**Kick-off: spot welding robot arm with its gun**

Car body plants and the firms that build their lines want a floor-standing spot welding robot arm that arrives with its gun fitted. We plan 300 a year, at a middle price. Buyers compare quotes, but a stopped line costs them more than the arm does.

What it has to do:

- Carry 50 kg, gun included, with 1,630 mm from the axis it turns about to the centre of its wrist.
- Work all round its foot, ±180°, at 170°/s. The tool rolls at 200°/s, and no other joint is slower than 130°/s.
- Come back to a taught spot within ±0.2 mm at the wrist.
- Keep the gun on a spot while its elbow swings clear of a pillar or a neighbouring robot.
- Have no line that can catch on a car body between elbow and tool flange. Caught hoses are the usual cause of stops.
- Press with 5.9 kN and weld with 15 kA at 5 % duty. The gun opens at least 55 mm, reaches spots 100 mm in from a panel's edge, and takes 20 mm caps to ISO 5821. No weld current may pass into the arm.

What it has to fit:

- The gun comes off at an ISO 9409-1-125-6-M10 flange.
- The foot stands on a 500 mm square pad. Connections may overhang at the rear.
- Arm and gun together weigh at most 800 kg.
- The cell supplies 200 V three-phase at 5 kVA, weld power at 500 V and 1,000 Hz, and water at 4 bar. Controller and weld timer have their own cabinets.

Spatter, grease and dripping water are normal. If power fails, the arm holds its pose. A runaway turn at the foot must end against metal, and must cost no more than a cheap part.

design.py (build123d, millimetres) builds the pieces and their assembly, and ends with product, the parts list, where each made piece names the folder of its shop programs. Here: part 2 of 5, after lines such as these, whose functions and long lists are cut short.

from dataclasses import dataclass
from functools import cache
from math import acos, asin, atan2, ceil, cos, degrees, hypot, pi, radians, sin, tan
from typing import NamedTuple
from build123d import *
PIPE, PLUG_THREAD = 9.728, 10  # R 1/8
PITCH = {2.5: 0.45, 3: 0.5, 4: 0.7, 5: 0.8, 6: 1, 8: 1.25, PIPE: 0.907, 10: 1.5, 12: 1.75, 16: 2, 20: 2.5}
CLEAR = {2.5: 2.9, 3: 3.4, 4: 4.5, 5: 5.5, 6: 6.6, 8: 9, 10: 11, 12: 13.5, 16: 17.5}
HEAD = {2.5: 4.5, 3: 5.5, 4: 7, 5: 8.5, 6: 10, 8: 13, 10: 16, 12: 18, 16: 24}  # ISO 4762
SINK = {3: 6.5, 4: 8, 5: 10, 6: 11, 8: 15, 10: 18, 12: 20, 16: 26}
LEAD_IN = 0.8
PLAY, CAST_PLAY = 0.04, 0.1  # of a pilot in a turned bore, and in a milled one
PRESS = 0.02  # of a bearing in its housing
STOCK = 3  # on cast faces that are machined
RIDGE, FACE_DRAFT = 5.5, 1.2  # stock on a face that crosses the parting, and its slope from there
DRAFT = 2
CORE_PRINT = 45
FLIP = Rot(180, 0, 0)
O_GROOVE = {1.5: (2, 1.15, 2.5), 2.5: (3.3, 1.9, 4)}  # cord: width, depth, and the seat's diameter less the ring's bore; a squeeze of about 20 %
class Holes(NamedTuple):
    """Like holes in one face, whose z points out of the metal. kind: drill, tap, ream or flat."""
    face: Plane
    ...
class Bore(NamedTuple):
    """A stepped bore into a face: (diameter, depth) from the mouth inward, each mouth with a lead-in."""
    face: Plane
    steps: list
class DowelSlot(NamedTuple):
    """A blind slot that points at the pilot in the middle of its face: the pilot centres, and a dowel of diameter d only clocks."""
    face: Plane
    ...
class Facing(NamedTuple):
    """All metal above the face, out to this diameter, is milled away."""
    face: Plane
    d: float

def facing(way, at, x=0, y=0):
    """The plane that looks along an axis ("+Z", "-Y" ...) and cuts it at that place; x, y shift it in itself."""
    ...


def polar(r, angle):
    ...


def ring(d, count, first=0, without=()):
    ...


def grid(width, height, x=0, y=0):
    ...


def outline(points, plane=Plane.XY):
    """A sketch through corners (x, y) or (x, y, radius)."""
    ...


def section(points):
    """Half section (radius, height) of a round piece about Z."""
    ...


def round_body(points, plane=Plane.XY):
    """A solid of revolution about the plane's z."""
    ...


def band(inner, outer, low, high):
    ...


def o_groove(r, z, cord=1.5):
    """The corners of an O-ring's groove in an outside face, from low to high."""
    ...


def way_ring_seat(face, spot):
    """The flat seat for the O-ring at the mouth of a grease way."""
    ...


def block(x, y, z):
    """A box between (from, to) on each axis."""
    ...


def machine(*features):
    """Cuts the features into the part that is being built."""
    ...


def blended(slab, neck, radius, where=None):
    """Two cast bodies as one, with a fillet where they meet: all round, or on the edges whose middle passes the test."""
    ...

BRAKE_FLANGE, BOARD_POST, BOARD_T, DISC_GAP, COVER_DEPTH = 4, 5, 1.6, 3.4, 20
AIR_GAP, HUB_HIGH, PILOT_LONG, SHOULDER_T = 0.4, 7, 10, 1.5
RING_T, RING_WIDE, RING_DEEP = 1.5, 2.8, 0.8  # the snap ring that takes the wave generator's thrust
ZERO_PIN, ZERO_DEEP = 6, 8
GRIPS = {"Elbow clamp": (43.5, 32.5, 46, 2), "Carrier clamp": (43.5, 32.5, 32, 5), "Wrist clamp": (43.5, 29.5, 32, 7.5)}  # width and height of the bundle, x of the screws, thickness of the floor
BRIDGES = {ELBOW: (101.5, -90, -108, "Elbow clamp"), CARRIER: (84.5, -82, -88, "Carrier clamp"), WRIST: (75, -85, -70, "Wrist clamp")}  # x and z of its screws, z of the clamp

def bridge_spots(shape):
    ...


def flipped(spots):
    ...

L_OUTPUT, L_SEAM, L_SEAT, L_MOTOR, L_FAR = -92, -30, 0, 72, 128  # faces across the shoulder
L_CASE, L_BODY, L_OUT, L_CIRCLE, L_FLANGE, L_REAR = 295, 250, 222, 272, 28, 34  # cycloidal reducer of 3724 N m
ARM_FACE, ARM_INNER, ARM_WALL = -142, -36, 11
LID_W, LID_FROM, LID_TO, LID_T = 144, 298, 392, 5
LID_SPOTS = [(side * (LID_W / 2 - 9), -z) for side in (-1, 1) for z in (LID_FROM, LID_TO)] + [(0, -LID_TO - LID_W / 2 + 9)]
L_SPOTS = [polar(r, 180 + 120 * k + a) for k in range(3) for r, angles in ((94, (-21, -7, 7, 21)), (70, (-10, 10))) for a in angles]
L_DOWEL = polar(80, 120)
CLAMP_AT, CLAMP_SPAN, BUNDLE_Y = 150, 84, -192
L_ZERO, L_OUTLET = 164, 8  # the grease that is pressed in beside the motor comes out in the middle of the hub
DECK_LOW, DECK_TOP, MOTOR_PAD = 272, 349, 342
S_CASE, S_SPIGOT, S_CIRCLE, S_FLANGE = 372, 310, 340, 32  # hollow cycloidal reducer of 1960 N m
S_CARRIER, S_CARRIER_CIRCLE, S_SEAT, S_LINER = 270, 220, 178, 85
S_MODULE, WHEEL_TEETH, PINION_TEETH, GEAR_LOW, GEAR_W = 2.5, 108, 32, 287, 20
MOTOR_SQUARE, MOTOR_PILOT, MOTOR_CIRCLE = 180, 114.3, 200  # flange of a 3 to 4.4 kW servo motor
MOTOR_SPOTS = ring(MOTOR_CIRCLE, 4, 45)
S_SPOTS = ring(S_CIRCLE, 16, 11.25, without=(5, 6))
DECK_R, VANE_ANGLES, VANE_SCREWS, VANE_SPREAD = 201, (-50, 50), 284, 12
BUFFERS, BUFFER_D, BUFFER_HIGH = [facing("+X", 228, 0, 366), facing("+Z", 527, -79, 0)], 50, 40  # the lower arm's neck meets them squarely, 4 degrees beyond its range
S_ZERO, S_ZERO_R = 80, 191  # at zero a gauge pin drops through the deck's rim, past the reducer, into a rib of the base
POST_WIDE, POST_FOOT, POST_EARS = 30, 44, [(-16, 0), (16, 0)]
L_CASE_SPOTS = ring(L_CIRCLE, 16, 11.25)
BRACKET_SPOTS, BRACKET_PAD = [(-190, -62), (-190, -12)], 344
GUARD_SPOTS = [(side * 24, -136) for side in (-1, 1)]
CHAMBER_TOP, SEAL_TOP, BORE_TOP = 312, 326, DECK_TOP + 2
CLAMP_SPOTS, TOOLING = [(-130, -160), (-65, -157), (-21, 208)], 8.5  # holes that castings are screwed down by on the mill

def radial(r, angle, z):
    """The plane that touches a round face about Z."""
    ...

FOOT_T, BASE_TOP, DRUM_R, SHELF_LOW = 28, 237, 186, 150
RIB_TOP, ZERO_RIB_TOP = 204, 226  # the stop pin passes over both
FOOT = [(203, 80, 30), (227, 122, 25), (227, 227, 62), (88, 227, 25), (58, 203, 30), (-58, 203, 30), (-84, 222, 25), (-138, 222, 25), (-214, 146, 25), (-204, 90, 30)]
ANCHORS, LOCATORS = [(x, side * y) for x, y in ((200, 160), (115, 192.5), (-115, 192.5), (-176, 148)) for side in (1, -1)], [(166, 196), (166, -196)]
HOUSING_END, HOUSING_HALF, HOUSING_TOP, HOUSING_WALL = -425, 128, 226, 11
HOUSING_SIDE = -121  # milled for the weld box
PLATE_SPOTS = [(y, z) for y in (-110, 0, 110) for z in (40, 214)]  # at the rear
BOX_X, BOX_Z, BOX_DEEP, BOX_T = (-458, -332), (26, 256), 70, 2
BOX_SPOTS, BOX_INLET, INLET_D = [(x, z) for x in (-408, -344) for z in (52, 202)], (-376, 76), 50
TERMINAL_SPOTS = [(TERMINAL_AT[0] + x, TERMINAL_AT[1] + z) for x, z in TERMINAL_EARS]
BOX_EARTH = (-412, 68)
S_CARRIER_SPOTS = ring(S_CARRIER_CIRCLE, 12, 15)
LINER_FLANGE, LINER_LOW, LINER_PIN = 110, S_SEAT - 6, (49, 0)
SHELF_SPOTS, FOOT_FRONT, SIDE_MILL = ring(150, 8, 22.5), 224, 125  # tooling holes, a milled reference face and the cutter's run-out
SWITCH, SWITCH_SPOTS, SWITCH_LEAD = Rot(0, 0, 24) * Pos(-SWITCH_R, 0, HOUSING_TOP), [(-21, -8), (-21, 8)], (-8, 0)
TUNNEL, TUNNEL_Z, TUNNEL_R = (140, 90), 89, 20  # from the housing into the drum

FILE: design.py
S_DRAIN, DRAIN_Z = (0, 95), 164
FLAP_AT, FLAP_LONG, FLAP_ROOT, FLAP_HALF, FLAP_SHANK, FLAP_TIP, FLAP_T = -350, 152, 35, 27, 70, 9, 20
FLAP_FLOOR, FLAP_SWING, FLAP_PLAY = 228, 17, 0.3
FLAP_EDGE, FLAP_RELIEF = 55, 30  # the pocket's walls end so far along the flap, and fall back by this angle
FLAP_PAD, PAD_UNDER = [(-408, -84, 30), (-286, -84, 10), (-286, 84, 10), (-408, 84, 30)], 188  # the housing's roof is solid from PAD_UNDER up
FLAP_PIVOT, PIVOT_LONG, PIVOT_SEAT = 10, 25, 4.5


def flap_pocket():
    """A keyhole. Its round end takes the load off the pivot screw, and its walls lie along the flap's flanks at the ends of the swing."""
    start, edge = (Vector(along, FLAP_HALF + 0.05).rotate(Axis.Z, FLAP_SWING) for along in (0, FLAP_EDGE))
    side = [(p.X, p.Y) for p in (start, edge, edge + polar(50, FLAP_SWING + FLAP_RELIEF))]
    with BuildSketch(facing("+Z", FLAP_FLOOR, FLAP_AT)) as pocket:
        add(outline(side + flipped(side)[::-1]))
        Circle(FLAP_ROOT + FLAP_PLAY)
    return pocket.sketch


FLAP_HOLE = Holes(facing("+Z", FLAP_T), [(0, 0)], CLEAR[FLAP_PIVOT], FLAP_T + 1)


def make_stop_flap():
    run, rise = FLAP_LONG - FLAP_SHANK, FLAP_HALF
    flank = 180 - degrees(atan2(rise, run) + acos(FLAP_TIP / hypot(run, rise)))
    tip = Vector(FLAP_LONG, 0) + polar(FLAP_TIP, flank)
    side = [(0, FLAP_HALF), (FLAP_SHANK, FLAP_HALF), (tip.X, tip.Y)]
    with BuildPart() as flap:
        with BuildSketch():
            add(outline(flipped(side) + side[::-1]))
            Circle(FLAP_ROOT)
            with Locations((FLAP_LONG, 0)):
                Circle(FLAP_TIP)
        extrude(amount=FLAP_T)
        machine(FLAP_HOLE)
    return flap.part


def tunnel(more=0.0):
    return [(i * (TUNNEL[0] + more) / 2, TUNNEL_Z + j * (TUNNEL[1] + more) / 2, TUNNEL_R) for i, j in ((-1, -1), (1, -1), (1, 1), (-1, 1))]


def foot_outline():
    return FOOT + [(x, -y, r) for x, y, r in FOOT[::-1]]


def rib(angle, top):
    with BuildPart() as web:
        extrude(outline([(170, -13), (204, -13, 8), (204, 13, 8), (170, 13)], Plane.XY.offset(FOOT_T)), top - FOOT_T, dir=(0, 0, 1), taper=1.5)
    return Rot(0, 0, angle) * web.part


@cache
def base_skin():
    top, rear = BASE_TOP + STOCK + 1, HOUSING_END - RIDGE
    with BuildPart() as housing:
        extrude(outline([(rear, -HOUSING_HALF), (-110, -HOUSING_HALF), (-110, HOUSING_HALF), (rear, HOUSING_HALF)], Plane.XY.offset(FOOT_T)), HOUSING_TOP - FOOT_T, dir=(0, 0, 1), taper=1.2)
        fillet(housing.edges().filter_by(Axis.X).group_by(Axis.Z)[-1], 8)
    drum = blended(round_body([(0, FOOT_T), (DRUM_R + 9, FOOT_T), (DRUM_R, FOOT_T + 9, 10), (DRUM_R - 6, top), (0, top)]), housing.part, 8)
    for angle in (45, -45):
        drum = blended(drum, rib(angle, RIB_TOP), 6, lambda p: p.Z > FOOT_T + 0.1)
    with BuildPart() as skin:
        extrude(outline(foot_outline(), Plane.XY.offset(FOOT_T)), FOOT_T + STOCK + 1, dir=(0, 0, -1), taper=DRAFT)
        add([drum, rib(135, RIB_TOP), rib(-135, RIB_TOP), rib(S_ZERO, ZERO_RIB_TOP)])
        extrude(outline(FLAP_PAD, Plane.XY.offset(HOUSING_TOP - 1)), FLAP_FLOOR + FLAP_T + 1 - HOUSING_TOP, dir=(0, 0, 1), taper=DRAFT)
    return skin.part


@cache
def base_room():
    # cored inside
    half, low, high = HOUSING_HALF - HOUSING_WALL - 6, FOOT_T + HOUSING_WALL, HOUSING_TOP - HOUSING_WALL
    with BuildPart() as room:
        extrude(outline([(-half, low, 12), (half, low, 12), (half, high, 12), (-half, high, 12)], facing("+X", HOUSING_END + 22)), 252)
        revolve(section(band(0, 2 * DRUM_R - 8, 0, BASE_TOP)), axis=Axis.Z, mode=Mode.SUBTRACT)
        extrude(outline(FLAP_PAD, Plane.XY.offset(PAD_UNDER)), HOUSING_TOP - PAD_UNDER, dir=(0, 0, 1), taper=-15, mode=Mode.SUBTRACT)
        add(round_body([(0, -CORE_PRINT), (146, -CORE_PRINT), (148, SHELF_LOW - STOCK, 14), (S_LINER / 2 - 4, SHELF_LOW - STOCK), (S_LINER / 2 - 4, S_SEAT + STOCK), (S_CARRIER / 2 - STOCK, S_SEAT + STOCK),
                        (S_CARRIER / 2 - STOCK, S_SEAT + 6), (160, S_SEAT + 6, 4), (158, BASE_TOP + CORE_PRINT), (0, BASE_TOP + CORE_PRINT)]))
        extrude(outline([(-102, 52, 14), (102, 52, 14), (102, 202, 14), (-102, 202, 14)], facing("+X", HOUSING_END - CORE_PRINT)), CORE_PRINT + 23)
        extrude(outline(tunnel(), facing("+X", -220)), 100)
    return room.part


def base_cuts():
    under, rear, side = facing("-Z", 0), facing("-X", HOUSING_END), facing("-Y", HOUSING_SIDE)
    drain = radial(DRUM_R - 3, 90, DRAIN_Z)
    return {"under": Facing(under, 700),
            "anchor holes": Holes(under, ANCHORS, 22, FOOT_T + 2),
            "locating holes": Holes(under, LOCATORS, 12, FOOT_T + 1, "ream"),
            "S sinks": Holes(facing("-Z", SHELF_LOW - 8), S_CARRIER_SPOTS, 30, 8, "flat"),
            "tooling holes": Holes(facing("+Z", S_SEAT + 2 * STOCK), SHELF_SPOTS, TOOLING, S_SEAT - SHELF_LOW + 4 * STOCK),
            "top": Facing(facing("+Z", BASE_TOP), 380),
            "anchor seats": Holes(facing("+Z", FOOT_T + 2), ANCHORS, 40, 4, "flat"),
            "S bore": Bore(facing("+Z", S_SEAT + 6), [(S_CARRIER, 6), (LINER_FLANGE, S_SEAT + 6 - LINER_LOW), (S_LINER - 1, S_SEAT + 12 - SHELF_LOW)]),
            "S holes": Holes(facing("+Z", S_SEAT), S_CARRIER_SPOTS, CLEAR[16], S_SEAT - SHELF_LOW + 4),
            "S dowel": DowelSlot(facing("+Z", S_SEAT), (S_CARRIER_CIRCLE / 2, 0), 12, 14),
            "liner dowel": Holes(facing("+Z", LINER_LOW), [LINER_PIN], 5, 7, "ream"),
            "switch threads": Holes(Plane(SWITCH), SWITCH_SPOTS, 4, 15, "tap"),
            "switch lead": Holes(Plane(SWITCH), [SWITCH_LEAD], 6, HOUSING_WALL + 2),
            "pivot seat": Holes(facing("+Z", FLAP_FLOOR), [(FLAP_AT, 0)], FLAP_PIVOT, PIVOT_SEAT, "flat"),
            "pivot thread": Holes(facing("+Z", FLAP_FLOOR - PIVOT_SEAT), [(FLAP_AT, 0)], 8, 16, "tap"),
            "S zero": Holes(facing("+Z", ZERO_RIB_TOP), [polar(S_ZERO_R, S_ZERO)], ZERO_PIN, 14, "ream"),
            "grease well": Holes(facing("+Z", S_SEAT), [S_DRAIN], 8, S_SEAT - DRAIN_Z), "ring seat": way_ring_seat(facing("+Z", S_SEAT), S_DRAIN),
            "grease drain": Holes(drain, [(0, 0)], PIPE, PLUG_THREAD, "tap"), "grease way": Holes(drain.offset(-PLUG_THREAD), [(0, 0)], 8, drain.origin.Y - PLUG_THREAD - S_DRAIN[1]),
            "weep hole": Holes(under, [(-300, 0)], 8, FOOT_T + HOUSING_WALL + 2),
            "plate threads": Holes(rear, flipped(PLATE_SPOTS), 6, 14, "tap"),
            "box threads": Holes(side, BOX_SPOTS, 6, 13, "tap"),
            "terminal threads": Holes(side, TERMINAL_SPOTS, 4, 13, "tap"),
            "earth thread": Holes(side, [BOX_EARTH], 5, 13, "tap"),
            "box inlet": Holes(side, [BOX_INLET], INLET_D, 16)}


def base_pads():
    """What is milled away, seen from above: for the connector plate, for the weld box, and for the two reference faces of the foot."""
    end, outside = BOX_X[1] + SIDE_MILL / 2, HOUSING_SIDE - SIDE_MILL
    return [[(-450, -140), (HOUSING_END, -140), (HOUSING_END, 140), (-450, 140)],
            [(-450, outside), (end, outside), (end, HOUSING_SIDE, SIDE_MILL / 2), (-450, HOUSING_SIDE)],
            [(FOOT_FRONT, -240), (240, -240), (240, 240), (FOOT_FRONT, 240)]]


def make_base():
    with BuildPart() as base:
        add(base_skin())
        add(base_room(), mode=Mode.SUBTRACT)
        for corners in base_pads():
            extrude(outline(corners), BASE_TOP, both=True, mode=Mode.SUBTRACT)
        extrude(flap_pocket(), FLAP_T + 2, dir=(0, 0, 1), mode=Mode.SUBTRACT)
        machine(*base_cuts().values())
    return base.part


# ---------------------------------------------------------------- hollow actuators: pieces
SPIGOT, KEY_W, KEY_HIGH, KEY_DEEP, LINER_WALL, COVER_END = 5, 6, 4, 2, 1.5, 5
BOARD_ANGLE, BOARD_SIZE, BOARD_SPAN, BOARD_CORNER = 180, (44, 16), 36, 6
BOARD_PLUG = (13, 2.5)  # mouth of the connector under the board
SOCKET_COLLAR, SOCKET_NUT, SOCKET_HIGH = 2, 3, 12
SOCKET_DEEP = {12: 11, 23: 18}  # behind the wall, to the end of the contacts
# angle plug: thread, height of its axis, length, barrel, and its socket
PLUGS = {"Plug M12": (12, 20, 28, 12, "Socket M12"), "Power plug M12": (12, 20, 28, 13, "Power socket M12"), "Plug M23": (23, 26, 48, 22, "Socket M23"), "Motor plug": (50.8, 42, 66, 34, None)}
GROMMET_SEAT, GROMMET_SQUEEZE, HUB_FLAT, DUST_SEAL, CASE_PRESS, LINER_RING_AT = 4, 0.2, 0.5, 5, 0.08, 2.5
LINER_LEAD, LINER_LEAD_ANGLE = 1.5, 20  # the cone that leads a liner into its O-ring, ISO 3601-2; its edges are rounded by tumbling


def key_span(a):
    return a.bearing_back - 5, a.brake_front - 12


def board_place(a):
    """The board lies across a radius, with its top toward the disc."""
    return Rot(0, 0, BOARD_ANGLE + 90) * Pos(0, -(a.shaft / 2 + 5.5 + BOARD_SIZE[1] / 2), a.brake_back - BOARD_POST) * Rot(180, 0, 0)


def board_spots():
    return [(side * BOARD_SPAN / 2, -3.5) for side in (-1, 1)]


def cover_screw_spots(a):
    return ring(a.cover_circle, 4, 45)


def seal_seat(a):
    """The shoulder between the two bearings, on which the frame's seal stops."""
    return a.bearing_back + a.bearing[2] + SHOULDER_T


def frame_section(a):
    front, outside, wide, groove = a.bearing_front, a.bearing[1] - PRESS, a.bearing[2], -a.gear + SPIGOT / 2
    pilot, spigot, cavity, seal = (a.body - CAST_PLAY) / 2, (a.out - PLAY) / 2, a.stator[0] / 2 + 0.025, a.seal[0] / 2
    return [(outside / 2 + 0.5, front), (outside / 2 + 4, front), (outside / 2 + 4, SPIGOT - a.gear), (spigot - 0.5, SPIGOT - a.gear), (spigot, SPIGOT - 0.5 - a.gear),
            *o_groove(spigot, groove)[::-1], (spigot, -a.gear),
            (a.od / 2, -a.gear), (a.od / 2, a.seat), (pilot, a.seat), (pilot, a.seat - PILOT_LONG), (a.body / 2 - 0.5, a.seat - PILOT_LONG - 1), (a.body / 2 - 0.5, a.frame_back),
            (cavity + 0.5, a.frame_back), (cavity, a.frame_back + 0.5), (cavity, a.stack_front), (cavity - 3, a.stack_front), (cavity - 3, a.wall_back),
            (outside / 2 + 0.5, a.wall_back), (outside / 2, a.wall_back + 0.5), (outside / 2, a.bearing_back + wide), (seal - 2, a.bearing_back + wide),
            (seal - 2, seal_seat(a)), (seal, seal_seat(a)), (seal, front - wide - 0.4), (seal + 0.4, front - wide), (outside / 2, front - wide), (outside / 2, front - 0.5)]


def frame_holes(a):
    front = facing("+Z", -a.gear)
    return {"mounting holes": Holes(front, a.mount_spots, CLEAR[a.screw], a.flange + 1),
            "gear screws": Holes(front, ring(a.circle, 4), a.screw, a.flange + 2 * PITCH[a.screw], "tap"),
            "dowel": Holes(front, [polar(a.circle / 2, 15)], a.dowel, a.flange + 1, "ream"),
            "cover screws": Holes(facing("-Z", a.frame_back), cover_screw_spots(a), a.small_screw, 13, "tap")}


def make_actuator_frame(a):
    with BuildPart() as frame:
        revolve(section(frame_section(a)), axis=Axis.Z)
        machine(*frame_holes(a).values())
    return frame.part


def shaft_section(a):
    r, bore, front, rear = a.shaft / 2, a.bore / 2, a.seal[1] - a.cap - 0.5, a.back + COVER_END + 1
    return [(bore, front), (r - 0.5, front), (r, front - 1), (r, a.wave_back), (a.collar / 2, a.wave_back), (a.collar / 2, a.bearing_front + 1), (r + 2, a.bearing_front + 1),
            (r + 2, a.bearing_front), (r + 0.005, a.bearing_front), (r + 0.005, a.bearing_back), (r - 0.02, a.bearing_back - 0.5),
            (r - 0.02, a.brake_back), (r - RING_DEEP, a.brake_back), (r - RING_DEEP, a.ring_back), (r - 0.02, a.ring_back), (r - 0.02, rear + 0.5), (r - 0.5, rear), (bore, rear)]


def shaft_threads(a):
    return Holes(facing("+Z", a.wave_back), ring(a.wave_circle, 4, 45), a.small_screw, 2 * a.small_screw + 1, "tap")


def keyway(a):
    """The key's outline on the bottom of its seat."""
    low, high = sorted(key_span(a))
    with BuildSketch(facing("+X", a.shaft / 2 - KEY_DEEP, 0, (low + high) / 2)) as slot:
        SlotOverall(high - low, KEY_W, rotation=90)
    return slot.sketch


def hub_flat(a):
    """The flat in line with the keyway, by which the set screw clocks the encoder."""
    return block((a.shaft / 2 - HUB_FLAT, a.shaft), (-9, 9), (a.back, a.ring_back - 1.5))


def make_hollow_shaft(a):
    with BuildPart() as shaft:
        revolve(section(shaft_section(a)), axis=Axis.Z)
        extrude(keyway(a), KEY_HIGH, mode=Mode.SUBTRACT)
        add(hub_flat(a), mode=Mode.SUBTRACT)
        machine(shaft_threads(a))
    return shaft.part


def cap_section(a):
    disc, hub, seal, bore, mouth = (a.spline + 4 - PLAY) / 2, (a.hub - CAST_PLAY) / 2, a.seal[0] / 2, a.liner / 2 + 0.04, a.liner / 2 - LINER_WALL
    stop, floor = HUB_HIGH - SHOULDER_T, a.seal[1] - a.cap
    return [(seal + 0.5, -a.cap), (disc - 0.5, -a.cap), (disc, 0.5 - a.cap), *o_groove(disc, -a.cap / 2), (disc, 0), (hub, 0), (hub, HUB_HIGH - 0.8), (hub - 0.8, HUB_HIGH), (mouth + 1, HUB_HIGH),
            (mouth, HUB_HIGH - 1), (mouth, stop), (bore, stop), (bore, floor + 0.4), (bore + 0.4, floor), (seal, floor), (seal, 0.5 - a.cap)]


def encoder_hub_section(a):
    r, end = a.shaft / 2, a.disc_at - 4
    return [(r, a.ring_back), (r + 4, a.ring_back), (r + 4, a.disc_at), (r + 1.98, a.disc_at), (r + 1.98, end), (r, end)]


def hub_thread(a):
    return Holes(facing("+X", a.shaft / 2 + 4, 0, a.ring_back - 4), [(0, 0)], 3, 5, "tap")


def make_encoder_hub(a):
    with BuildPart() as hub:
        revolve(section(encoder_hub_section(a)), axis=Axis.Z)
        machine(hub_thread(a))
    return hub.part


def make_snap_ring(a):
    r = a.shaft / 2 - RING_DEEP
    with BuildPart() as snap:
        revolve(section(band(2 * r, 2 * (r + RING_WIDE), a.brake_back - RING_T, a.brake_back)), axis=Axis.Z, revolution_arc=352)
    return snap.part


def make_grommet(bore, seat, long):
    """A flanged rubber bush; the flange stands on z = 0."""
    r = (seat + GROMMET_SQUEEZE) / 2
    return make_turned([(bore / 2, -long), (r - 0.6, -long), (r, 1 - long), (r, 0), (r + 2.5, 0), (r + 2.5, 3), (bore / 2 + 2, 3), (bore / 2, 0)])


def make_harness_grommet(a):
    """It keeps the harness off the liner's end."""
    return make_grommet(a.liner - 2 * LINER_WALL, a.liner + O_GROOVE[1.5][2], GROMMET_SEAT - 0.3)


def liner_groove(a):
    """The flanks of the groove in the rear cover that holds the liner's O-ring."""
    return [a.back + LINER_RING_AT + side * O_GROOVE[1.5][0] / 2 for side in (-1, 1)]


def rear_cover_section(a):
    r, inner, bore, seat = a.body / 2 - 0.5, a.stator[0] / 2, a.liner / 2 + 0.4, (a.liner + O_GROOVE[1.5][2]) / 2
    end, floor, (low, high) = a.back - GROMMET_SEAT, a.back + COVER_END, liner_groove(a)
    return [(inner, a.brake_back - 0.4), (inner + 0.4, a.brake_back), (r, a.brake_back), (r, a.dome_back), (a.dome_bore / 2 - 3, a.dome_back), (seat + 3.5, end), (seat + LEAD_IN, end),
            (seat, end + LEAD_IN), (seat, a.back), (bore, a.back), (bore, low), (seat, low), (seat, high), (bore, high), (bore, floor - LEAD_IN), (bore + LEAD_IN, floor), (inner, floor)]


def dome_pocket(a):
    return band(a.dome_bore, a.stator[0], a.dome_back + COVER_END, a.back + COVER_END)


def socket_places(a):
    """Power, then signal: (plug, place). Each socket's square collar lies against the cover's wall, which keeps it from turning."""
    return [(name, Rot(0, 0, side * a.spread) * Pos(a.stator[0] / 2 - PLUGS[name][0] / 2 - 3, 0, a.dome_back) * FLIP) for name, side in ((a.power, 1), ("Plug M12", -1))]


def rear_cover_holes(a):
    return {"screws": Holes(facing("-Z", a.dome_back), cover_screw_spots(a), CLEAR[a.small_screw], COVER_DEPTH + a.dome + 1),
            **{name: Holes(Plane(place), [(0, 0)], PLUGS[name][0] + 0.5, COVER_END + 1) for name, place in socket_places(a)}}


def make_encoder_disc(a):
    """Aluminium, like its hub; the magnet ring on its back works the turn counter."""
    r = a.shaft / 2
    return make_turned([(r + 2, a.disc_at), (r + 12, a.disc_at), (r + 12, a.disc_at - 1), (r + 9, a.disc_at - 1), (r + 9, a.disc_at - 2), (r + 2, a.disc_at - 2)])


def make_rear_cover(a):
    with BuildPart() as cover:
        revolve(section(rear_cover_section(a)), axis=Axis.Z)
        revolve(section(dome_pocket(a)), axis=Axis.Z, mode=Mode.SUBTRACT)
        machine(*rear_cover_holes(a).values())
    return cover.part


def make_turned(points, *features):
    """A round piece from its half section, with any holes."""
    with BuildPart() as piece:
        revolve(section(points), axis=Axis.Z)
        machine(*features)
    return piece.part


def make_output_cap(a):
    return make_turned(cap_section(a))


def liner_section(a):
    r, front = a.liner / 2, HUB_HIGH - SHOULDER_T
    return [(r - LINER_WALL, a.back), (r - LINER_LEAD * tan(radians(LINER_LEAD_ANGLE)), a.back), (r, a.back + LINER_LEAD), (r, front), (r - LINER_WALL, front)]


def make_liner(a):
    return make_turned(liner_section(a))


def board_outline():
    x, y = BOARD_SIZE[0] / 2, BOARD_SIZE[1] / 2
    return [(-x, -y), (x, -y), (x, y - BOARD_CORNER), (x - BOARD_CORNER, y), (BOARD_CORNER - x, y), (-x, y - BOARD_CORNER)]


def make_encoder_board():
    with BuildPart() as board:
        extrude(outline(board_outline()), BOARD_T)
        with Locations(*board_spots()):
            Hole(2.7 / 2)
    return board.part


def make_gear_case(a):
    """Outer ring of the crossed roller bearing, with the hat-shaped flexspline."""
    brim, cup, race, middle = SPIGOT + 0.5 - a.gear, a.spline / 2 - 0.1, a.out / 2 + 0.05, -a.gear / 2
    ring_section = [(race, -a.proud), (a.od / 2 - 0.5, -a.proud), (a.od / 2, -a.proud - 0.5), (a.od / 2, -a.gear), (a.out / 2, -a.gear), (a.out / 2, brim), (cup - 1, brim),
                    (cup - 1, a.wave_front), (cup, a.wave_front), (cup, brim + 1), (race, brim + 1), (race, middle - a.dowel), (race + a.dowel / 2, middle), (race, middle + a.dowel)]
    seats = facing("+Z", a.grip - a.gear)
    return make_turned(ring_section, Holes(seats, ring(a.circle, 12), CLEAR[a.screw], a.gear),
                       Holes(seats.offset(20), ring(a.circle, 12), HEAD[a.screw] + 1, 20, "flat"))


def gear_output_holes(a):
    return Holes(Plane.XY, a.out_spots, a.screw, a.thread, "tap"), Holes(Plane.XY, [(a.out_circle / 2, 0)], a.dowel, a.dowel + 2, "ream")


def make_gear_output(a):
    """Circular spline and inner ring."""
    r, middle, low = a.out / 2, -a.gear / 2, SPIGOT + 3 - a.gear
    return make_turned([(a.spline / 2 + 2, 0), (r, 0), (r, middle + a.dowel - 0.1), (r + a.dowel / 2 - 0.05, middle), (r, middle - a.dowel + 0.1), (r, low), (a.spline / 2 + 1.5, low),
                        (a.spline / 2 + 1.5, a.wave_back), (a.spline / 2, a.wave_back), (a.spline / 2, -a.cap), (a.spline / 2 + 2, -a.cap)], *gear_output_holes(a))


def wave_seats(a):
    return Holes(facing("+Z", a.wave_back + a.wave_screw - 2 * a.small_screw + 2), ring(a.wave_circle, 4, 45), CLEAR[a.small_screw], a.wave)


def make_wave_generator(a):
    seats = wave_seats(a)
    return make_turned(band(a.shaft + PLAY, a.spline - 2.4, a.wave_back, a.wave_front), seats, Holes(seats.face.offset(12), seats.spots, SINK[a.small_screw], 12, "flat"))


def bearing_rings(bore, outside, wide):
    """Half sections of a ball bearing's inner and outer ring, from z = 0 up; the balls go with the inner one."""
    mid, ball = (bore + outside) / 4, min((outside - bore) / 8, wide / 3)
    crown = [(mid + ball * cos(radians(t)), wide / 2 + ball * sin(radians(t))) for t in (-90, -30, 30, 90)]
    inner = [(bore / 2, 0.4), (bore / 2 + 0.4, 0), (mid - ball, 0), (mid - ball, wide / 2 - ball), *crown, (mid - ball, wide / 2 + ball), (mid - ball, wide), (bore / 2 + 0.4, wide), (bore / 2, wide - 0.4)]
    race = mid + ball * cos(radians(30)) + 0.04
    return inner, [(race - 0.5, 0), (outside / 2 - 0.4, 0), (outside / 2, 0.4), (outside / 2, wide - 0.4), (outside / 2 - 0.4, wide), (race - 0.5, wide), (race - 0.5, wide / 2 + ball), (race, wide / 2 + ball), (race, wide / 2 - ball), (race - 0.5, wide / 2 - ball)]


def make_inner_ring(bore, outside, wide):
    return make_turned(bearing_rings(bore, outside, wide)[0])


def make_outer_ring(bore, outside, wide):
    return make_turned(bearing_rings(bore, outside, wide)[1])


def make_shaft_seal(bore, outside, wide):
    r, rim = bore / 2, outside / 2
    return make_turned([(r + 1.5, 0), (rim, 0), (rim, wide), (rim - 1.5, wide), (rim - 1.5, 1.5), (r + 2.5, 1.5), (r + 2, wide - 1), (r + 0.03, wide - 1), (r + 0.03, wide - 2)])


def make_dust_seal(a):
    """It runs on the brake's hub, and keeps the lining's dust from the encoder."""
    return make_shaft_seal(a.shaft + 10, a.shaft + 20 + CASE_PRESS, DUST_SEAL)


def make_stator(outside, bore, stack, head):
    """The stack lies from z = 0 down, and its twelve coils stand out at both ends."""
    with BuildPart() as stator:
        revolve(section(band(bore, outside, -stack, 0)), axis=Axis.Z)
        with BuildSketch(Plane.XY.offset(head)):
            with PolarLocations((outside + bore) / 4 - 1.5, 12):
                Rectangle((outside - bore) / 2 - 6, bore * 0.23)
        extrude(amount=-stack - 2 * head)
    return stator.part

def key_slot(a):
    return block((0, a.shaft / 2 + KEY_HIGH - KEY_DEEP + 0.2), (-KEY_W / 2 - 0.01, KEY_W / 2 + 0.01), (a.back, 0))


def make_rotor(a):
    r, magnets = a.shaft / 2, a.stator[1] / 2 - AIR_GAP
    with BuildPart() as rotor:
        revolve(section([(r, a.bearing_back), (r + 2, a.bearing_back), (r + 2, a.bearing_back - 1), (r + 4.5, a.bearing_back - 1), (r + 4.5, a.stack_front), (magnets, a.stack_front), (magnets, a.stack_back),
                         (r + 4.5, a.stack_back), (r + 4.5, a.brake_front), (r, a.brake_front)]), axis=Axis.Z)
        add(key_slot(a), mode=Mode.SUBTRACT)
    return rotor.part


def brake_posts(a):
    return Holes(Plane(board_place(a)), board_spots(), 2.5, 8, "tap")


def make_brake(a):
    """Pressure plate, armature and field core of a spring-applied brake, with a seat for the dust seal, a pilot for the rear cover and two posts for the encoder board."""
    inner, outer, front, back, disc = a.shaft / 2 + 5.5, a.stator[0] / 2, a.brake_front, a.brake_back, a.lead_r - 4
    with BuildPart() as brake:
        revolve(section([(inner, front), (outer, front), (outer, a.frame_back), (a.body / 2 - 0.5, a.frame_back), (a.body / 2 - 0.5, back),
                         (outer - PLAY / 2, back), (outer - PLAY / 2, back - 1.5), (outer - 1.5, back - 1.5), (outer - 1.5, back),
                         (inner + 4.5, back), (inner + 4.5, back + DUST_SEAL), (inner, back + DUST_SEAL),
                         (inner, front - 7.1), (disc + 0.5, front - 7.1), (disc + 0.5, front - 2.9), (inner, front - 2.9)]), axis=Axis.Z)
        add([place * Solid.make_cylinder(2.6, BOARD_POST + 1, Plane.XY.offset(-BOARD_POST - 1)) for place in brake_posts(a).places])
        rear = facing("-Z", back)
        machine(brake_posts(a), Holes(rear, cover_screw_spots(a), CLEAR[a.small_screw], BRAKE_FLANGE + 1, "flat"), Holes(rear, [polar(a.lead_r, -a.lead_angle)], 5, a.brake + 1))
    return brake.part


def make_brake_disc(a):
    r, front, disc = a.shaft / 2, a.brake_front, a.lead_r - 4
    with BuildPart() as hub:
        revolve(section([(r, front), (r + 5, front), (r + 5, front - 3), (disc, front - 3), (disc, front - 7), (r + 5, front - 7), (r + 5, a.brake_back + 0.5), (r + 4.5, a.brake_back), (r, a.brake_back)]), axis=Axis.Z)
        add(key_slot(a), mode=Mode.SUBTRACT)
    return hub.part


def make_key(a):
    with BuildPart() as key:
        extrude(keyway(a), KEY_HIGH)
    return key.part


def make_socket(d):
    """A socket that goes through a wall from behind; z = 0 is the wall's outer face."""
    with BuildPart() as socket:
        with BuildSketch(Plane.XY.offset(-COVER_END)):
            Rectangle(d + 3, d + 3)
        extrude(amount=-SOCKET_COLLAR)
        add(round_body(band(0, d, -COVER_END - SOCKET_DEEP[d], SOCKET_HIGH)))
    return socket.part


def make_plug(name):
    """A keyed angle plug with a coupling nut; its cable leaves along +x."""
    (d, axis, long, barrel, _), low, high = PLUGS[name], SOCKET_NUT + 1, SOCKET_HIGH + 1
    with BuildPart() as plug:
        revolve(section([(d / 2, low), (d / 2 + 2, low), (d / 2 + 2, high), (d / 2 + 1, high), (d / 2 + 1, axis + barrel / 2 + 1, 0.25 * d), (0, axis + barrel / 2 + 1), (0, high), (d / 2, high)]), axis=Axis.Z)
        add(Solid.make_cylinder(barrel / 2, long, Plane((0, 0, axis), z_dir=(1, 0, 0))))
    return plug.part


# ---------------------------------------------------------------- drives of the S and L axes
MOTOR_FLANGE, MOTOR_BODY, MOTOR_LONG, MOTOR_SHAFT, SHAFT_LONG, MOTOR_KEY = 18, 150, 222, 35, 38, 10
SHAFT_SHOULDER, SHOULDER_AT = 45, -4
SHAFT_THREAD = Holes(facing("-Z", -SHAFT_LONG), [(0, 0)], 10, 22, "tap")
MOTOR_SOCKETS = {"Motor plug": facing("+X", 85, 0, 116), "Plug M12": facing("+X", 58, 0, 190)}  # power; encoder and brake
S_TOP, WHEEL_CIRCLE, WHEEL_BORE, WHEEL_WEB = 283, 124, 100, 10
LINER_TOP = 337
S_RING, L_RING, LINER_RING = (DECK_LOW + S_TOP) / 2, -L_REAR / 2, S_SEAT + 11  # where the O-rings lie
RISER = (-9, -9)  # of the harness, in the bore of the S axis
MOTOR_RISERS = {"S power": (-12, 28.5, 86, 15), "S signal": (-26, 19, 104, 8), "L power": (6, 30, 67, 15), "L signal": (11, 17, 53, 8)}  # x and y in the bore, z in the tunnel, cable
SLEEVE, INSERT_AT, INSERT_T = 52, -168, 20


def make_servo_motor():
    """The flange face is z = 0, and the body stands above it."""
    with BuildPart() as motor:
        with BuildSketch():
            Rectangle(MOTOR_SQUARE, MOTOR_SQUARE)
            Circle(115, mode=Mode.INTERSECT)
        extrude(amount=MOTOR_FLANGE)
        with BuildSketch():
            RegularPolygon(85, 8, major_radius=False, rotation=22.5)
        extrude(amount=MOTOR_BODY)
        add(round_body([(0, -3), ((MOTOR_PILOT - CAST_PLAY) / 2, -3), ((MOTOR_PILOT - CAST_PLAY) / 2, 1), (74, MOTOR_BODY), (70, MOTOR_BODY + 14), (58, MOTOR_BODY + 16), (56, MOTOR_LONG, 10), (0, MOTOR_LONG)]))
        for name, face in MOTOR_SOCKETS.items():
            r = PLUGS[name][0] / 2
            add(round_body([(0, -6), (r + 3, -6), (r + 3, SOCKET_NUT), (r, SOCKET_NUT), (r, SOCKET_HIGH), (0, SOCKET_HIGH)], face))
        add(round_body(motor_rotor(0.05)), mode=Mode.SUBTRACT)
        machine(Holes(facing("+Z", MOTOR_FLANGE), MOTOR_SPOTS, CLEAR[12], MOTOR_FLANGE + 1))
    return motor.part


def motor_rotor(more=0.0):
    r, shoulder_r = MOTOR_SHAFT / 2 + more, SHAFT_SHOULDER / 2 + more
    return [(0, -SHAFT_LONG), (r, -SHAFT_LONG), (r, SHOULDER_AT), (shoulder_r, SHOULDER_AT), (shoulder_r, 24 - more), (46 + more, 24 - more), (46 + more, 124 + more), (r, 124 + more), (r, 170 + more), (0, 170 + more)]


def motor_key(low, high, more=0.0):
    return block((0, MOTOR_SHAFT / 2 + 3 + 10 * more), (-MOTOR_KEY / 2 - more, MOTOR_KEY / 2 + more), (low, high))


def make_motor_shaft():
    with BuildPart() as shaft:
        revolve(section(motor_rotor()), axis=Axis.Z)
        add(motor_key(2 - SHAFT_LONG, SHOULDER_AT - 3))
        machine(SHAFT_THREAD)
    return shaft.part


def s_carrier_holes():
    under = facing("-Z", S_SEAT)
    return Holes(under, S_CARRIER_SPOTS, 16, 28, "tap"), Holes(under, [(S_CARRIER_CIRCLE / 2, 0)], 12, 14, "ream")


def make_s_carrier():
    r, pilot = S_LINER / 2, (S_CARRIER - CAST_PLAY) / 2
    return make_turned([(r + 0.1, S_SEAT), (pilot, S_SEAT), (pilot, S_SEAT + 10), (125, S_SEAT + 10), (125, 222), (133, 230), (125, 238), (125, 274), (52, 274), (52, 260), (57, 255), (52, 250), (52, 200), (r + 0.1, 200)], *s_carrier_holes(),
                       Holes(facing("+Z", 274), [S_DRAIN], 8, 274 - S_SEAT))


def make_s_case():
    low, pilot = DECK_LOW - S_FLANGE, (S_SPIGOT - CAST_PLAY) / 2
    seats = facing("-Z", low + 13)
    return make_turned([(125.05, 190), (152, 190), (152, low), (S_CASE / 2, low), (S_CASE / 2, DECK_LOW), (pilot, DECK_LOW), *o_groove(pilot, S_RING, 2.5), (pilot, S_TOP), (72.05, S_TOP), (72.05, S_TOP - 4), (125.05, S_TOP - 4),
                        (125.05, 238.05), (133.1, 230), (125.05, 221.95)],
                       Holes(seats, flipped(S_SPOTS), CLEAR[12], 21), Holes(seats.offset(13), flipped(S_SPOTS), SINK[12], 13, "flat"),
                       Holes(facing("+Z", DECK_LOW), [(S_CIRCLE / 2, 0)], 12, 14, "ream"))


S_INPUT_THREADS = Holes(facing("+Z", GEAR_LOW), ring(WHEEL_CIRCLE, 6), 8, 13, "tap")


def make_s_input():
    return make_turned([(45, 200.1), (51.95, 200.1), (51.95, 250.05), (56.9, 255), (51.95, 259.95), (51.95, 274.1), (72, 274.1), (72, GEAR_LOW), (WHEEL_BORE / 2 - 0.02, GEAR_LOW), (WHEEL_BORE / 2 - 0.02, GEAR_LOW + 6), (45, GEAR_LOW + 6)], S_INPUT_THREADS)


BACKLASH = 0.15  # the flanks are hobbed and hardened, and not ground


def teeth(count):
    """The outline of a spur gear of S_MODULE with 20 degree involutes, with a gap on +x."""
    pitch_r = S_MODULE * count / 2
    base, root, tip = pitch_r * cos(radians(20)), pitch_r - 1.25 * S_MODULE, pitch_r + S_MODULE

    def half_gap(r):
        pressure = acos(min(base / r, 1))
        return 90 / count + degrees(BACKLASH / 2 / pitch_r + tan(pressure) - pressure - tan(radians(20)) + radians(20))

    radii, edges = (root, pitch_r - 0.1 * S_MODULE, tip), []
    for k in range(count):
        at = 360 * k / count
        down, up = ([polar(r, at + side * half_gap(r)) for r in radii[::side]] for side in (-1, 1))
        edges += [Edge.make_three_point_arc(*down), Edge.make_line(down[-1], up[0]), Edge.make_three_point_arc(*up),
                  Edge.make_line(up[-1], polar(tip, at + 360 / count - half_gap(tip)))]
    return Face(Wire(edges))


WHEEL_R, PINION_R = (S_MODULE * (count + 2) / 2 for count in (WHEEL_TEETH, PINION_TEETH))
WHEEL_HOLES = Holes(facing("+Z", WHEEL_WEB), ring(WHEEL_CIRCLE, 6), CLEAR[8], WHEEL_WEB + 1)
WHEEL_RIM = 120
# An end screw and its washer clamp the pinion against the shoulder of the motor's shaft, which ends 1 mm short of the washer.
PINION_HUB, PINION_LOW = 56, GEAR_LOW - 1
PINION_LONG, PINION_SEAT = MOTOR_PAD + SHOULDER_AT - PINION_LOW, MOTOR_PAD - SHAFT_LONG - 1 - PINION_LOW
END_WASHER_D, END_WASHER_T = 45, 6
END_WASHER = band(CLEAR[10], END_WASHER_D, PINION_SEAT - END_WASHER_T, PINION_SEAT)


def pinion_bore():
    """Its corners, from the washer's recess to the shoulder."""
    recess, r = END_WASHER_D / 2 + 0.5, MOTOR_SHAFT / 2 + 0.01
    return [(recess, 0), (recess, PINION_SEAT), (r, PINION_SEAT), (r, PINION_LONG - LEAD_IN), (r + LEAD_IN, PINION_LONG)]


def make_s_wheel():
    with BuildPart() as wheel:
        extrude(teeth(WHEEL_TEETH), GEAR_W, dir=(0, 0, 1))
        Hole(WHEEL_BORE / 2)
        revolve(section(band(0, 2 * WHEEL_RIM, WHEEL_WEB, GEAR_W)), axis=Axis.Z, mode=Mode.SUBTRACT)
        machine(WHEEL_HOLES)
    return wheel.part


def make_s_pinion():
    with BuildPart() as pinion:
        extrude(teeth(PINION_TEETH), GEAR_W + 2, dir=(0, 0, 1))
        Cylinder(PINION_HUB / 2, PINION_LONG, align=(Align.CENTER, Align.CENTER, Align.MIN))
        revolve(section([(0, 0), *pinion_bore(), (0, PINION_LONG)]), axis=Axis.Z, mode=Mode.SUBTRACT)
        add(motor_key(0, PINION_LONG, 0.01), mode=Mode.SUBTRACT)  # keyway DIN 6885
    return pinion.part


def make_end_washer():
    return make_turned(END_WASHER)


S_LINER_SECTION = [(S_LINER / 2 - 3, LINER_LOW + 1.5), (S_LINER / 2 - 1.5, LINER_LOW), ((LINER_FLANGE - CAST_PLAY) / 2, LINER_LOW), ((LINER_FLANGE - CAST_PLAY) / 2, S_SEAT), (S_LINER / 2, S_SEAT), *o_groove(S_LINER / 2, LINER_RING),
                   (S_LINER / 2, LINER_TOP - 2), (S_LINER / 2 - 0.8, LINER_TOP), (S_LINER / 2 - 2, LINER_TOP), (S_LINER / 2 - 3, LINER_TOP - 1)]
LINER_HOLE = Holes(facing("-Z", LINER_LOW), [LINER_PIN], 5.2, S_SEAT - LINER_LOW + 1)


def make_s_liner():
    return make_turned(S_LINER_SECTION, LINER_HOLE)


def make_bore_grommet():
    """It lines the turret's bore above the fixed liner and turns with the cables, so that they sweep no metal edge."""
    r, bore, low = (S_LINER + 3 + GROMMET_SQUEEZE) / 2, S_LINER / 2 - 3.5, LINER_TOP + 2
    return make_turned([(bore, low, 2), (r, low), (r, BORE_TOP - 1), (r - 0.6, BORE_TOP), (bore, BORE_TOP, 4)])


POST_HIGH, POST_LONG, POST_EAR = 42, 16, 6
POST_WAYS = {"power": (5.5, 15), "signal": (-9, 8)}  # y and size


def make_motor_clamp():
    """A post on z = 0 that grips a flange motor's two cables; they run along x."""
    with BuildPart() as clamp:
        with BuildSketch():
            RectangleRounded(POST_FOOT, POST_WIDE, 4)
        extrude(amount=POST_EAR)
        with BuildSketch(Plane.YZ):
            RectangleRounded(POST_WIDE, POST_HIGH + 12, 3, align=(Align.CENTER, Align.MIN))
            for y, d in POST_WAYS.values():
                with Locations((y, POST_HIGH)):
                    Circle(d / 2, mode=Mode.SUBTRACT)
        extrude(amount=POST_LONG / 2, both=True)
        machine(Holes(facing("+Z", POST_EAR), POST_EARS, CLEAR[5], POST_EAR + 1))
    return clamp.part


def make_cable_insert():
    """It grips the cables where they enter the drum, so that their twist stays off the connectors and has the whole way up to the turret's clamp."""
    with BuildPart() as insert:
        with BuildSketch(facing("+X", INSERT_AT)):
            add(outline(tunnel(1)))
            for _, y, z, d in ((*RISER, TUNNEL_Z, SLEEVE - 2), *MOTOR_RISERS.values()):
                with Locations((y, z)):
                    Circle(d / 2, mode=Mode.SUBTRACT)
        extrude(amount=INSERT_T)
    return insert.part


def make_l_case():
    """The L reducer's parts lie about z, which points to the lower arm; z = 0 is the middle plane of the robot."""
    bore, pilot, flange = L_OUT / 2, (L_BODY - CAST_PLAY) / 2, facing("+Z", L_FLANGE)
    return make_turned([(bore, -L_REAR), (pilot, -L_REAR), *o_groove(pilot, L_RING, 2.5), (pilot, 0), (L_CASE / 2, 0), (L_CASE / 2, L_FLANGE), (L_BODY / 2, L_FLANGE), (L_BODY / 2, 76), (bore, 76),
                        (bore, 58.05), (bore + 8.1, 50), (bore, 41.95)], Holes(flange, L_CASE_SPOTS, CLEAR[12], L_FLANGE + 1), Holes(facing("-Z", 0), [(L_CIRCLE / 2, 0)], 10, 12, "ream"))


def l_output_holes():
    face = facing("+Z", -L_OUTPUT)
    return Holes(face, L_SPOTS, 12, 22, "tap"), Holes(face, [L_DOWEL], 12, 14, "ream")


def make_l_output():
    r = (L_OUT - CAST_PLAY) / 2
    return make_turned([(26.05, 2 - L_REAR), (r, 2 - L_REAR), (r, 42), (r + 8, 50), (r, 58), (r, -L_OUTPUT), (L_OUTLET / 2, -L_OUTPUT), (L_OUTLET / 2, 40.1), (26.05, 40.1)], *l_output_holes())


# A draw bolt pulls the input gear onto the end of the motor's shaft, and holds it clear of the output and its grease outlet.
L_INPUT_END, L_BOLT_SEAT = 34, 23


def make_l_input():
    r, end, mouth = MOTOR_SHAFT / 2 + 0.01, SHAFT_LONG - L_MOTOR, 10 - L_MOTOR
    with BuildPart() as gear:
        revolve(section([(r, mouth), (26, mouth), (26, L_INPUT_END), (SINK[10] / 2, L_INPUT_END), (SINK[10] / 2, L_BOLT_SEAT), (CLEAR[10] / 2, L_BOLT_SEAT), (CLEAR[10] / 2, end), (r, end)]), axis=Axis.Z)
        add(motor_key(mouth, end, 0.01), mode=Mode.SUBTRACT)
    return gear.part


# ---------------------------------------------------------------- sheet pieces and fittings of the arm
def folded(points, t, low, high, plane):
    """A bent strip: its centre line's corners (x, y), bent with an inside radius of t, from low to high along the plane's z."""
    with BuildSketch(plane.offset(low)) as strip:
        with BuildLine():
            FilletPolyline(*points, radius=1.5 * t)
        trace(line_width=t)
    with BuildPart() as piece:
        extrude(strip.sketch, high - low, dir=plane.z_dir)
    return piece.part


ELBOW_AT, AIR_AT = 322, 396
ELBOW_SPOTS = grid(70, 64, 0, -ELBOW_AT + 6)


def lid_holes():
    top = facing("+Z", LID_T)
    return [Holes(top, LID_SPOTS, CLEAR[6], LID_T + 1), Holes(top, [(0, -ELBOW_AT + 2)], SLEEVE + 8, LID_T + 1, "flat"),
            Holes(top, ELBOW_SPOTS, 5, LID_T + 2, "tap"), Holes(top, [(0, -AIR_AT)], 16, LID_T + 3, "tap", 1.5)]


def make_arm_lid():
    with BuildPart() as lid:
        with BuildSketch(facing("+Z", 0, 0, -(LID_FROM + LID_TO) / 2)):
            SlotCenterToCenter(LID_TO - LID_FROM, LID_W, rotation=90)
        extrude(amount=LID_T)
        machine(*lid_holes())
    return lid.part


def make_conduit_elbow():
    """It lies on the lid, in the lid's coordinates, and opens toward the shoulder."""
    rise, r = ARM_FACE - BUNDLE_Y, SLEEVE / 2
    with BuildPart() as elbow:
        with BuildSketch(facing("+Z", LID_T, 0, -ELBOW_AT + 6)):
            RectangleRounded(82, 78, 8)
        extrude(amount=4)
        with BuildLine(Plane.YZ) as way:
            FilletPolyline((-ELBOW_AT, LID_T - 8), (-ELBOW_AT, rise), (-ELBOW_AT + 86, rise), radius=rise)
        mouth = facing("+Y", 86 - ELBOW_AT, 0, -rise)
        sweep(Face(Wire.make_circle(r + 3, mouth)), way.line)
        add(round_body([(0, -26), (r + 6, -26), (r + 6, 0), (0, 0)], mouth))
        sweep(Face(Wire.make_circle(r + 0.2, mouth)), way.line, mode=Mode.SUBTRACT)
        split(bisect_by=Plane.XY.offset(LID_T))
        machine(Holes(facing("+Z", LID_T + 4), ELBOW_SPOTS, CLEAR[5], 5))
    return elbow.part


CLAMP_HIGH, CLAMP_LONG = ARM_FACE - BUNDLE_Y, 36
WRAP_D, WRAP_LONG = SLEEVE + 4, 62  # the rubber wrap round the sleeve, which stands out of the clamp at both ends
CLAMP_EARS = [(side * CLAMP_SPAN / 2, 0) for side in (-1, 1)]


def make_bundle_clamp():
    """A pipe clamp; it stands on z = 0 and its bore runs along y."""
    with BuildPart() as clamp:
        with BuildSketch(Plane.XZ):
            with Locations((0, 8)):
                Rectangle(CLAMP_SPAN + 18, 16)
            with Locations((0, CLAMP_HIGH / 2)):
                Rectangle(WRAP_D + 10, CLAMP_HIGH)
            with Locations((0, CLAMP_HIGH)):
                Circle(WRAP_D / 2 + 5)
                Circle(WRAP_D / 2, mode=Mode.SUBTRACT)
        extrude(amount=CLAMP_LONG / 2, both=True)
        machine(Holes(facing("+Z", 16), CLAMP_EARS, CLEAR[8], 17))
    return clamp.part


def make_clamp_wrap():
    return make_turned(band(SLEEVE, WRAP_D + GROMMET_SQUEEZE, -WRAP_LONG / 2, WRAP_LONG / 2))


TWIN_SPAN, TWIN_AXIS, TWIN_HIGH, TWIN_LONG = 20, 18, 28, 20


def make_twin_clamp(*sizes):
    """It stands on z = 0, and one screw closes it on two lines that run along y."""
    with BuildPart() as clamp:
        with BuildSketch(Plane.XZ):
            RectangleRounded(TWIN_SPAN + 16, TWIN_HIGH, 2, align=(Align.CENTER, Align.MIN))
            for side, d in zip((-1, 1), sizes):
                with Locations((side * TWIN_SPAN / 2, TWIN_AXIS)):
                    Circle(d / 2, mode=Mode.SUBTRACT)
        extrude(amount=TWIN_LONG / 2, both=True)
        Hole(CLEAR[6] / 2)
    return clamp.part


BRIDGE_T, GRIP_LONG, GRIP_EAR = 4, 22, 6
SIDE_WAY = (33, 8.5, 10)  # x, z and size of the elbow clamp's holes for the lines that leave the bundle there


def bridge_outline(shape):
    x, z, middle, clamp = BRIDGES[shape]
    end, half, ear = x + 5.5, GRIP_LONG / 2, GRIPS[clamp][2]
    right = [(ear + 8, middle - half), (end, z - 8, 3), (end, z + 8, 3), (ear + 8, middle + half)]
    return right + [(-p[0], *p[1:]) for p in right[::-1]]


def bridge_holes(shape):
    top, (*_, middle, clamp) = facing("+Z", BRIDGE_T), BRIDGES[shape]
    return Holes(top, bridge_spots(shape), CLEAR[5], BRIDGE_T + 1), Holes(top, [(side * GRIPS[clamp][2], middle) for side in (-1, 1)], 4, BRIDGE_T + 2, "tap")


def make_bridge(shape):
    return make_flat_piece(bridge_outline(shape), BRIDGE_T, *bridge_holes(shape))


def make_harness_clamp(wide, high, ear, floor):
    """It stands on z = 0 and its bore runs along y; its rubber lining grips the cables side by side."""
    (x, z, d), middle = SIDE_WAY, floor + high / 2
    with BuildPart() as clamp:
        with BuildSketch(Plane.XZ):
            with Locations((0, GRIP_EAR / 2)):
                Rectangle(2 * ear + 12, GRIP_EAR)
            RectangleRounded(wide + 6, floor + high + 3, 6, align=(Align.CENTER, Align.MIN))
            if ear > x + d:
                with Locations((0, z)):
                    RectangleRounded(2 * x + d + 5, 2 * z, 4)
                with Locations((-x, z), (x, z)):
                    Circle(d / 2, mode=Mode.SUBTRACT)
            with Locations((0, middle)):
                RectangleRounded(wide, high, 6, mode=Mode.SUBTRACT)
        extrude(amount=GRIP_LONG / 2, both=True)
        machine(Holes(facing("+Z", GRIP_EAR), [(-ear, 0), (ear, 0)], CLEAR[4], GRIP_EAR + 1))
    return clamp.part


BRACKET_T, BRACKET_Y, BRACKET_X, BRACKET_TOP, CLAMP_X, CLAMP_Z = 4, -108, (-298, -222, -176), 456, -250, 404
BRACKET_HOLES = Holes(facing("+Y", BRACKET_Y), [(CLAMP_X, -CLAMP_Z + side * CLAMP_SPAN / 2) for side in (-1, 1)], CLEAR[8], BRACKET_T + 1)
BRACKET_FOOT = [(BRACKET_X[0], BRACKET_Y + 4), (BRACKET_X[1], BRACKET_Y + 4), (BRACKET_X[1], BRACKET_Y + 26), (BRACKET_X[2], BRACKET_Y + 26, 6), (BRACKET_X[2], 4, 6), (BRACKET_X[0] + 40, 4, 6), (BRACKET_X[0], -40, 6)]


def make_cable_bracket():
    t = BRACKET_T
    with BuildPart() as bracket:
        add(folded([(BRACKET_Y + 8, BRACKET_PAD + t / 2), (BRACKET_Y - t / 2, BRACKET_PAD + t / 2), (BRACKET_Y - t / 2, BRACKET_TOP)], t, *BRACKET_X[:2], Plane.YZ))
        extrude(outline(BRACKET_FOOT, Plane.XY.offset(BRACKET_PAD)), t, dir=(0, 0, 1))
        machine(Holes(facing("+Z", BRACKET_PAD + t), BRACKET_SPOTS, CLEAR[8], t + 1), BRACKET_HOLES)
    return bracket.part


GUARD_T = 5
GUARD = [(-46, -124, 4), (46, -124, 4), (46, -192, 4), (0, -192, 3), (-8, -206, 3), (-46, -206, 4)]


def make_motor_guard():
    with BuildPart() as guard:
        extrude(outline(GUARD), GUARD_T, dir=(0, 0, 1))
        machine(Holes(facing("+Z", GUARD_T), GUARD_SPOTS, CLEAR[8], GUARD_T + 1))
    return guard.part


VANE_T, VANE_ARC, VANE_Z = 5, 34, (250, 294)
TAG_D, TAG_T, TAG_Z, TAG_ANGLES = 20, 10, 261, (-11, 0, 11)  # each vane's tags bear a code of their own


def vane_holes():
    return [Holes(radial(DECK_R + VANE_T + 0.2, side * VANE_SPREAD, VANE_SCREWS), [(0, 0)], CLEAR[6], VANE_T + 1) for side in (-1, 1)]


def tag_threads():
    return [Holes(radial(DECK_R + VANE_T, angle, TAG_Z), [(0, 0)], 4, VANE_T + 2, "tap") for angle in TAG_ANGLES]


def make_zone_tag():
    return make_turned([(CLEAR[4] / 2, 0), (TAG_D / 2, 0), (TAG_D / 2, TAG_T, 1.5), (SINK[4] / 2, TAG_T), (SINK[4] / 2, TAG_T / 2), (CLEAR[4] / 2, TAG_T / 2)])


def make_zone_vane():
    with BuildPart() as vane:
        revolve(Rot(0, 0, -VANE_ARC / 2) * section(band(2 * DECK_R, 2 * (DECK_R + VANE_T), *VANE_Z)), axis=Axis.Z, revolution_arc=VANE_ARC)
        machine(*vane_holes(), *tag_threads())
    return vane.part


def make_zone_switch():
    """It stands on z = 0 and looks along +x from x = 0. It answers only to the codes of the vanes' tags, and not to the stop pin or other steel.
    It tells the cell which of two zones the arm faces; it ends no travel."""
    with BuildPart() as switch:
        extrude(outline([(-27, -13, 3), (0, -13, 3), (0, 13, 3), (-27, 13, 3)]), 8, dir=(0, 0, 1))
        extrude(outline([(-15, -13, 3), (0, -13, 3), (0, 13, 3), (-15, 13, 3)]), TAG_Z + 7 - HOUSING_TOP, dir=(0, 0, 1))
        machine(Holes(facing("+Z", 8), SWITCH_SPOTS, CLEAR[4], 9))
    return switch.part


def make_buffer():
    return make_turned([(0, -12), (6, -12), (6, 0), (BUFFER_D / 2 - 0.5, 0), (BUFFER_D / 2 - 0.5, BUFFER_HIGH, 5), (0, BUFFER_HIGH)])


# The connector plate closes the rear of the base
PLATE_T, PLATE_HALF, PLATE_Z = 5, 120, (30, 224)
CONNECTOR_AT, CONNECTOR_PITCH = (47, 127), 65  # they stand upright, side by side, with their levers above and below
CONNECTORS = {key: (CONNECTOR_AT[0] - k * CONNECTOR_PITCH, CONNECTOR_AT[1]) for k, key in enumerate(("base axes", "upper axes", "signals"))}  # y, z
CONNECTOR_SPAN, CONNECTOR_WINDOW, CONTACT_BLOCK = (130, 32), (112, 35), (108, 33, 12)  # bulkhead housing of size 24 B, EN 175301-801
LEVER_WIDE, LEVER_PIVOT, LEVER_BAR = 57, (36, 15), (76, 22)
PLATE_EARTH = (CONNECTOR_AT[0] - CONNECTOR_PITCH / 2, 150)
WATER_PORTS = [(92, 68), (92, 98)]  # low, and clear of all that is live; the housing's floor has a weep hole
BATTERY_AT, BATTERY_EARS = (83, 156), [(0, -35), (0, 35)]


def plate_holes():
    top = facing("+Z", PLATE_T)
    return {"screws": Holes(top, flipped(PLATE_SPOTS), CLEAR[6], PLATE_T + 1), "ports": Holes(top, flipped(WATER_PORTS), 16, PLATE_T + 3, "tap", 1),
            "threads": Holes(top, flipped([s for at in CONNECTORS.values() for s in grid(*CONNECTOR_SPAN[::-1], *at)] + battery_spots()), 4, PLATE_T + 2, "tap"),
            "earth": Holes(top, flipped([PLATE_EARTH]), 5, PLATE_T + 2, "tap")}


def battery_spots():
    return [(BATTERY_AT[0] + y, BATTERY_AT[1] + z) for y, z in BATTERY_EARS]


def plate_outlines():
    """The rim of the connector plate, then its windows."""
    return [[(y, -z, 5) for y, z in ((-PLATE_HALF, PLATE_Z[0]), (PLATE_HALF, PLATE_Z[0]), (PLATE_HALF, PLATE_Z[1]), (-PLATE_HALF, PLATE_Z[1]))],
            *([(y + i * CONNECTOR_WINDOW[1] / 2, -z + j * CONNECTOR_WINDOW[0] / 2, 3) for i, j in ((-1, -1), (1, -1), (1, 1), (-1, 1))] for y, z in CONNECTORS.values())]


def make_connector_plate():
    rim, *windows = plate_outlines()
    with BuildPart() as plate:
        extrude(outline(rim), PLATE_T, dir=(0, 0, 1))
        for window in windows:
            extrude(outline(window), PLATE_T, dir=(0, 0, 1), mode=Mode.SUBTRACT)
        machine(*plate_holes().values())
    return plate.part


def make_connector():
    with BuildPart() as housing:
        with BuildSketch():
            RectangleRounded(140, 43, 4)
        extrude(amount=4)
        with BuildSketch():
            RectangleRounded(120, 43, 6)
        extrude(amount=28)
        with BuildSketch(Plane.XY.offset(28)):
            RectangleRounded(*CONNECTOR_WINDOW, 3)
        extrude(amount=-12, mode=Mode.SUBTRACT)
        Box(*CONTACT_BLOCK, align=(Align.CENTER, Align.CENTER, Align.MAX))
        for end in (-1, 1):
            pivot, bar = ((end * x, z) for x, z in (LEVER_PIVOT, LEVER_BAR))
            with BuildSketch(Plane.XZ):
                with Locations(bar):
                    Circle(4)
            extrude(amount=LEVER_WIDE / 2, both=True)
            for side in (-1, 1):
                with BuildSketch(Plane.XZ.offset(side * LEVER_WIDE / 2)):
                    SlotArc(Edge.make_line(pivot, bar), 10)
                extrude(amount=2, dir=(0, side, 0))
                with BuildSketch(Plane.XZ.offset(side * LEVER_WIDE / 2)):
                    with Locations(pivot):
                        Circle(4)
                extrude(amount=9, dir=(0, side, 0))
        machine(Holes(facing("+Z", 4), grid(*CONNECTOR_SPAN), CLEAR[4], 5))
    return housing.part


def make_battery():
    with BuildPart() as pack:
        add([block((-8, 8), (-41, 41), (0, 3)), block((-17, 17), (-28, 28), (0, 19))])
        machine(Holes(facing("+Z", 3), BATTERY_EARS, CLEAR[4], 4))
    return pack.part


LUG_T, LUG_BARREL, LUG_REACH = 1, 7, 18


def make_earth_lug():
    """A ring lug for M5; its wire leaves along +x."""
    with BuildPart() as lug:
        with BuildSketch():
            Circle(5)
            with Locations((5, 0)):
                Rectangle(10, 5)
            Circle(5.3 / 2, mode=Mode.SUBTRACT)
        extrude(amount=LUG_T)
        add(round_body(band(0, LUG_BARREL, 8, LUG_REACH), facing("+X", 0, 0, LUG_BARREL / 2 + 0.1)))
    return lug.part


def make_hex_fitting(d, inside, outside, bore):
    """A straight fitting: a thread of d below z = 0, a hexagon, and a round mouth above it."""
    with BuildPart() as fitting:
        with BuildSketch():
            RegularPolygon(d / 2 + 3.5, 6, major_radius=False)
        extrude(amount=5)
        add(round_body([(0, -inside), (d / 2, -inside), (d / 2, 1), (d / 2 + 3, 1), (d / 2 + 3, outside - 2), (d / 2 + 1, outside), (0, outside)]))
        if bore:
            Hole(bore / 2)
    return fitting.part


# The weld box lies on its back, z = 0, with x and y as x and z of the base.
GASKET_T, GASKET_W, GASKET_SQUEEZE = 5, 10, 1.5
BOX_LID_LIP, BOX_LID_PLAY, BOX_LID_TOP = 20, 0.3, BOX_DEEP + GASKET_T - GASKET_SQUEEZE
BOX_LID_AT, BOX_RELIEF, CLINCH_HOLE = BOX_DEEP - 9.5, 2 * BOX_T + 0.5, 5.4
GLAND_AT, GLAND, GLAND_FLATS, GLAND_THREAD, GLAND_HIGH = (220, 28), 40, 46, 10, 30  # high in the rear wall, so that the cores drop into the terminals in one bend
GLAND_WAYS = {"weld 1": (3, -7.5), "weld 2": (3, 7.5), "earth": (-8.5, 0), "thermostat": (12, 0)}  # its rubber insert grips and seals each core: up, and out from the box's back
LID_BAR = [(BOX_X[0] + 11, BOX_LID_AT - 7, 3), (BOX_X[1] - 11, BOX_LID_AT - 7, 3), (BOX_X[1] - 11, BOX_LID_AT + 7, 3), (BOX_X[0] + 11, BOX_LID_AT + 7, 3)]
LID_BAR_T = 5
BOX_END = [(BOX_X[0] + BOX_T, BOX_DEEP), (BOX_X[0] + BOX_T, BOX_T, BOX_T), (BOX_X[1] - BOX_T, BOX_T, BOX_T), (BOX_X[1] - BOX_T, BOX_DEEP)]
END_HOLES = Holes(facing("+Z", BOX_T), [(BOX_X[0] + 20, BOX_LID_AT), (BOX_X[1] - 20, BOX_LID_AT)], CLINCH_HOLE, 3)  # for the lid's nuts on top; below they drain the box
POLES = {"earth": -16, "weld 1": 0, "weld 2": 16, "thermostat 1": 27, "thermostat 2": 33}
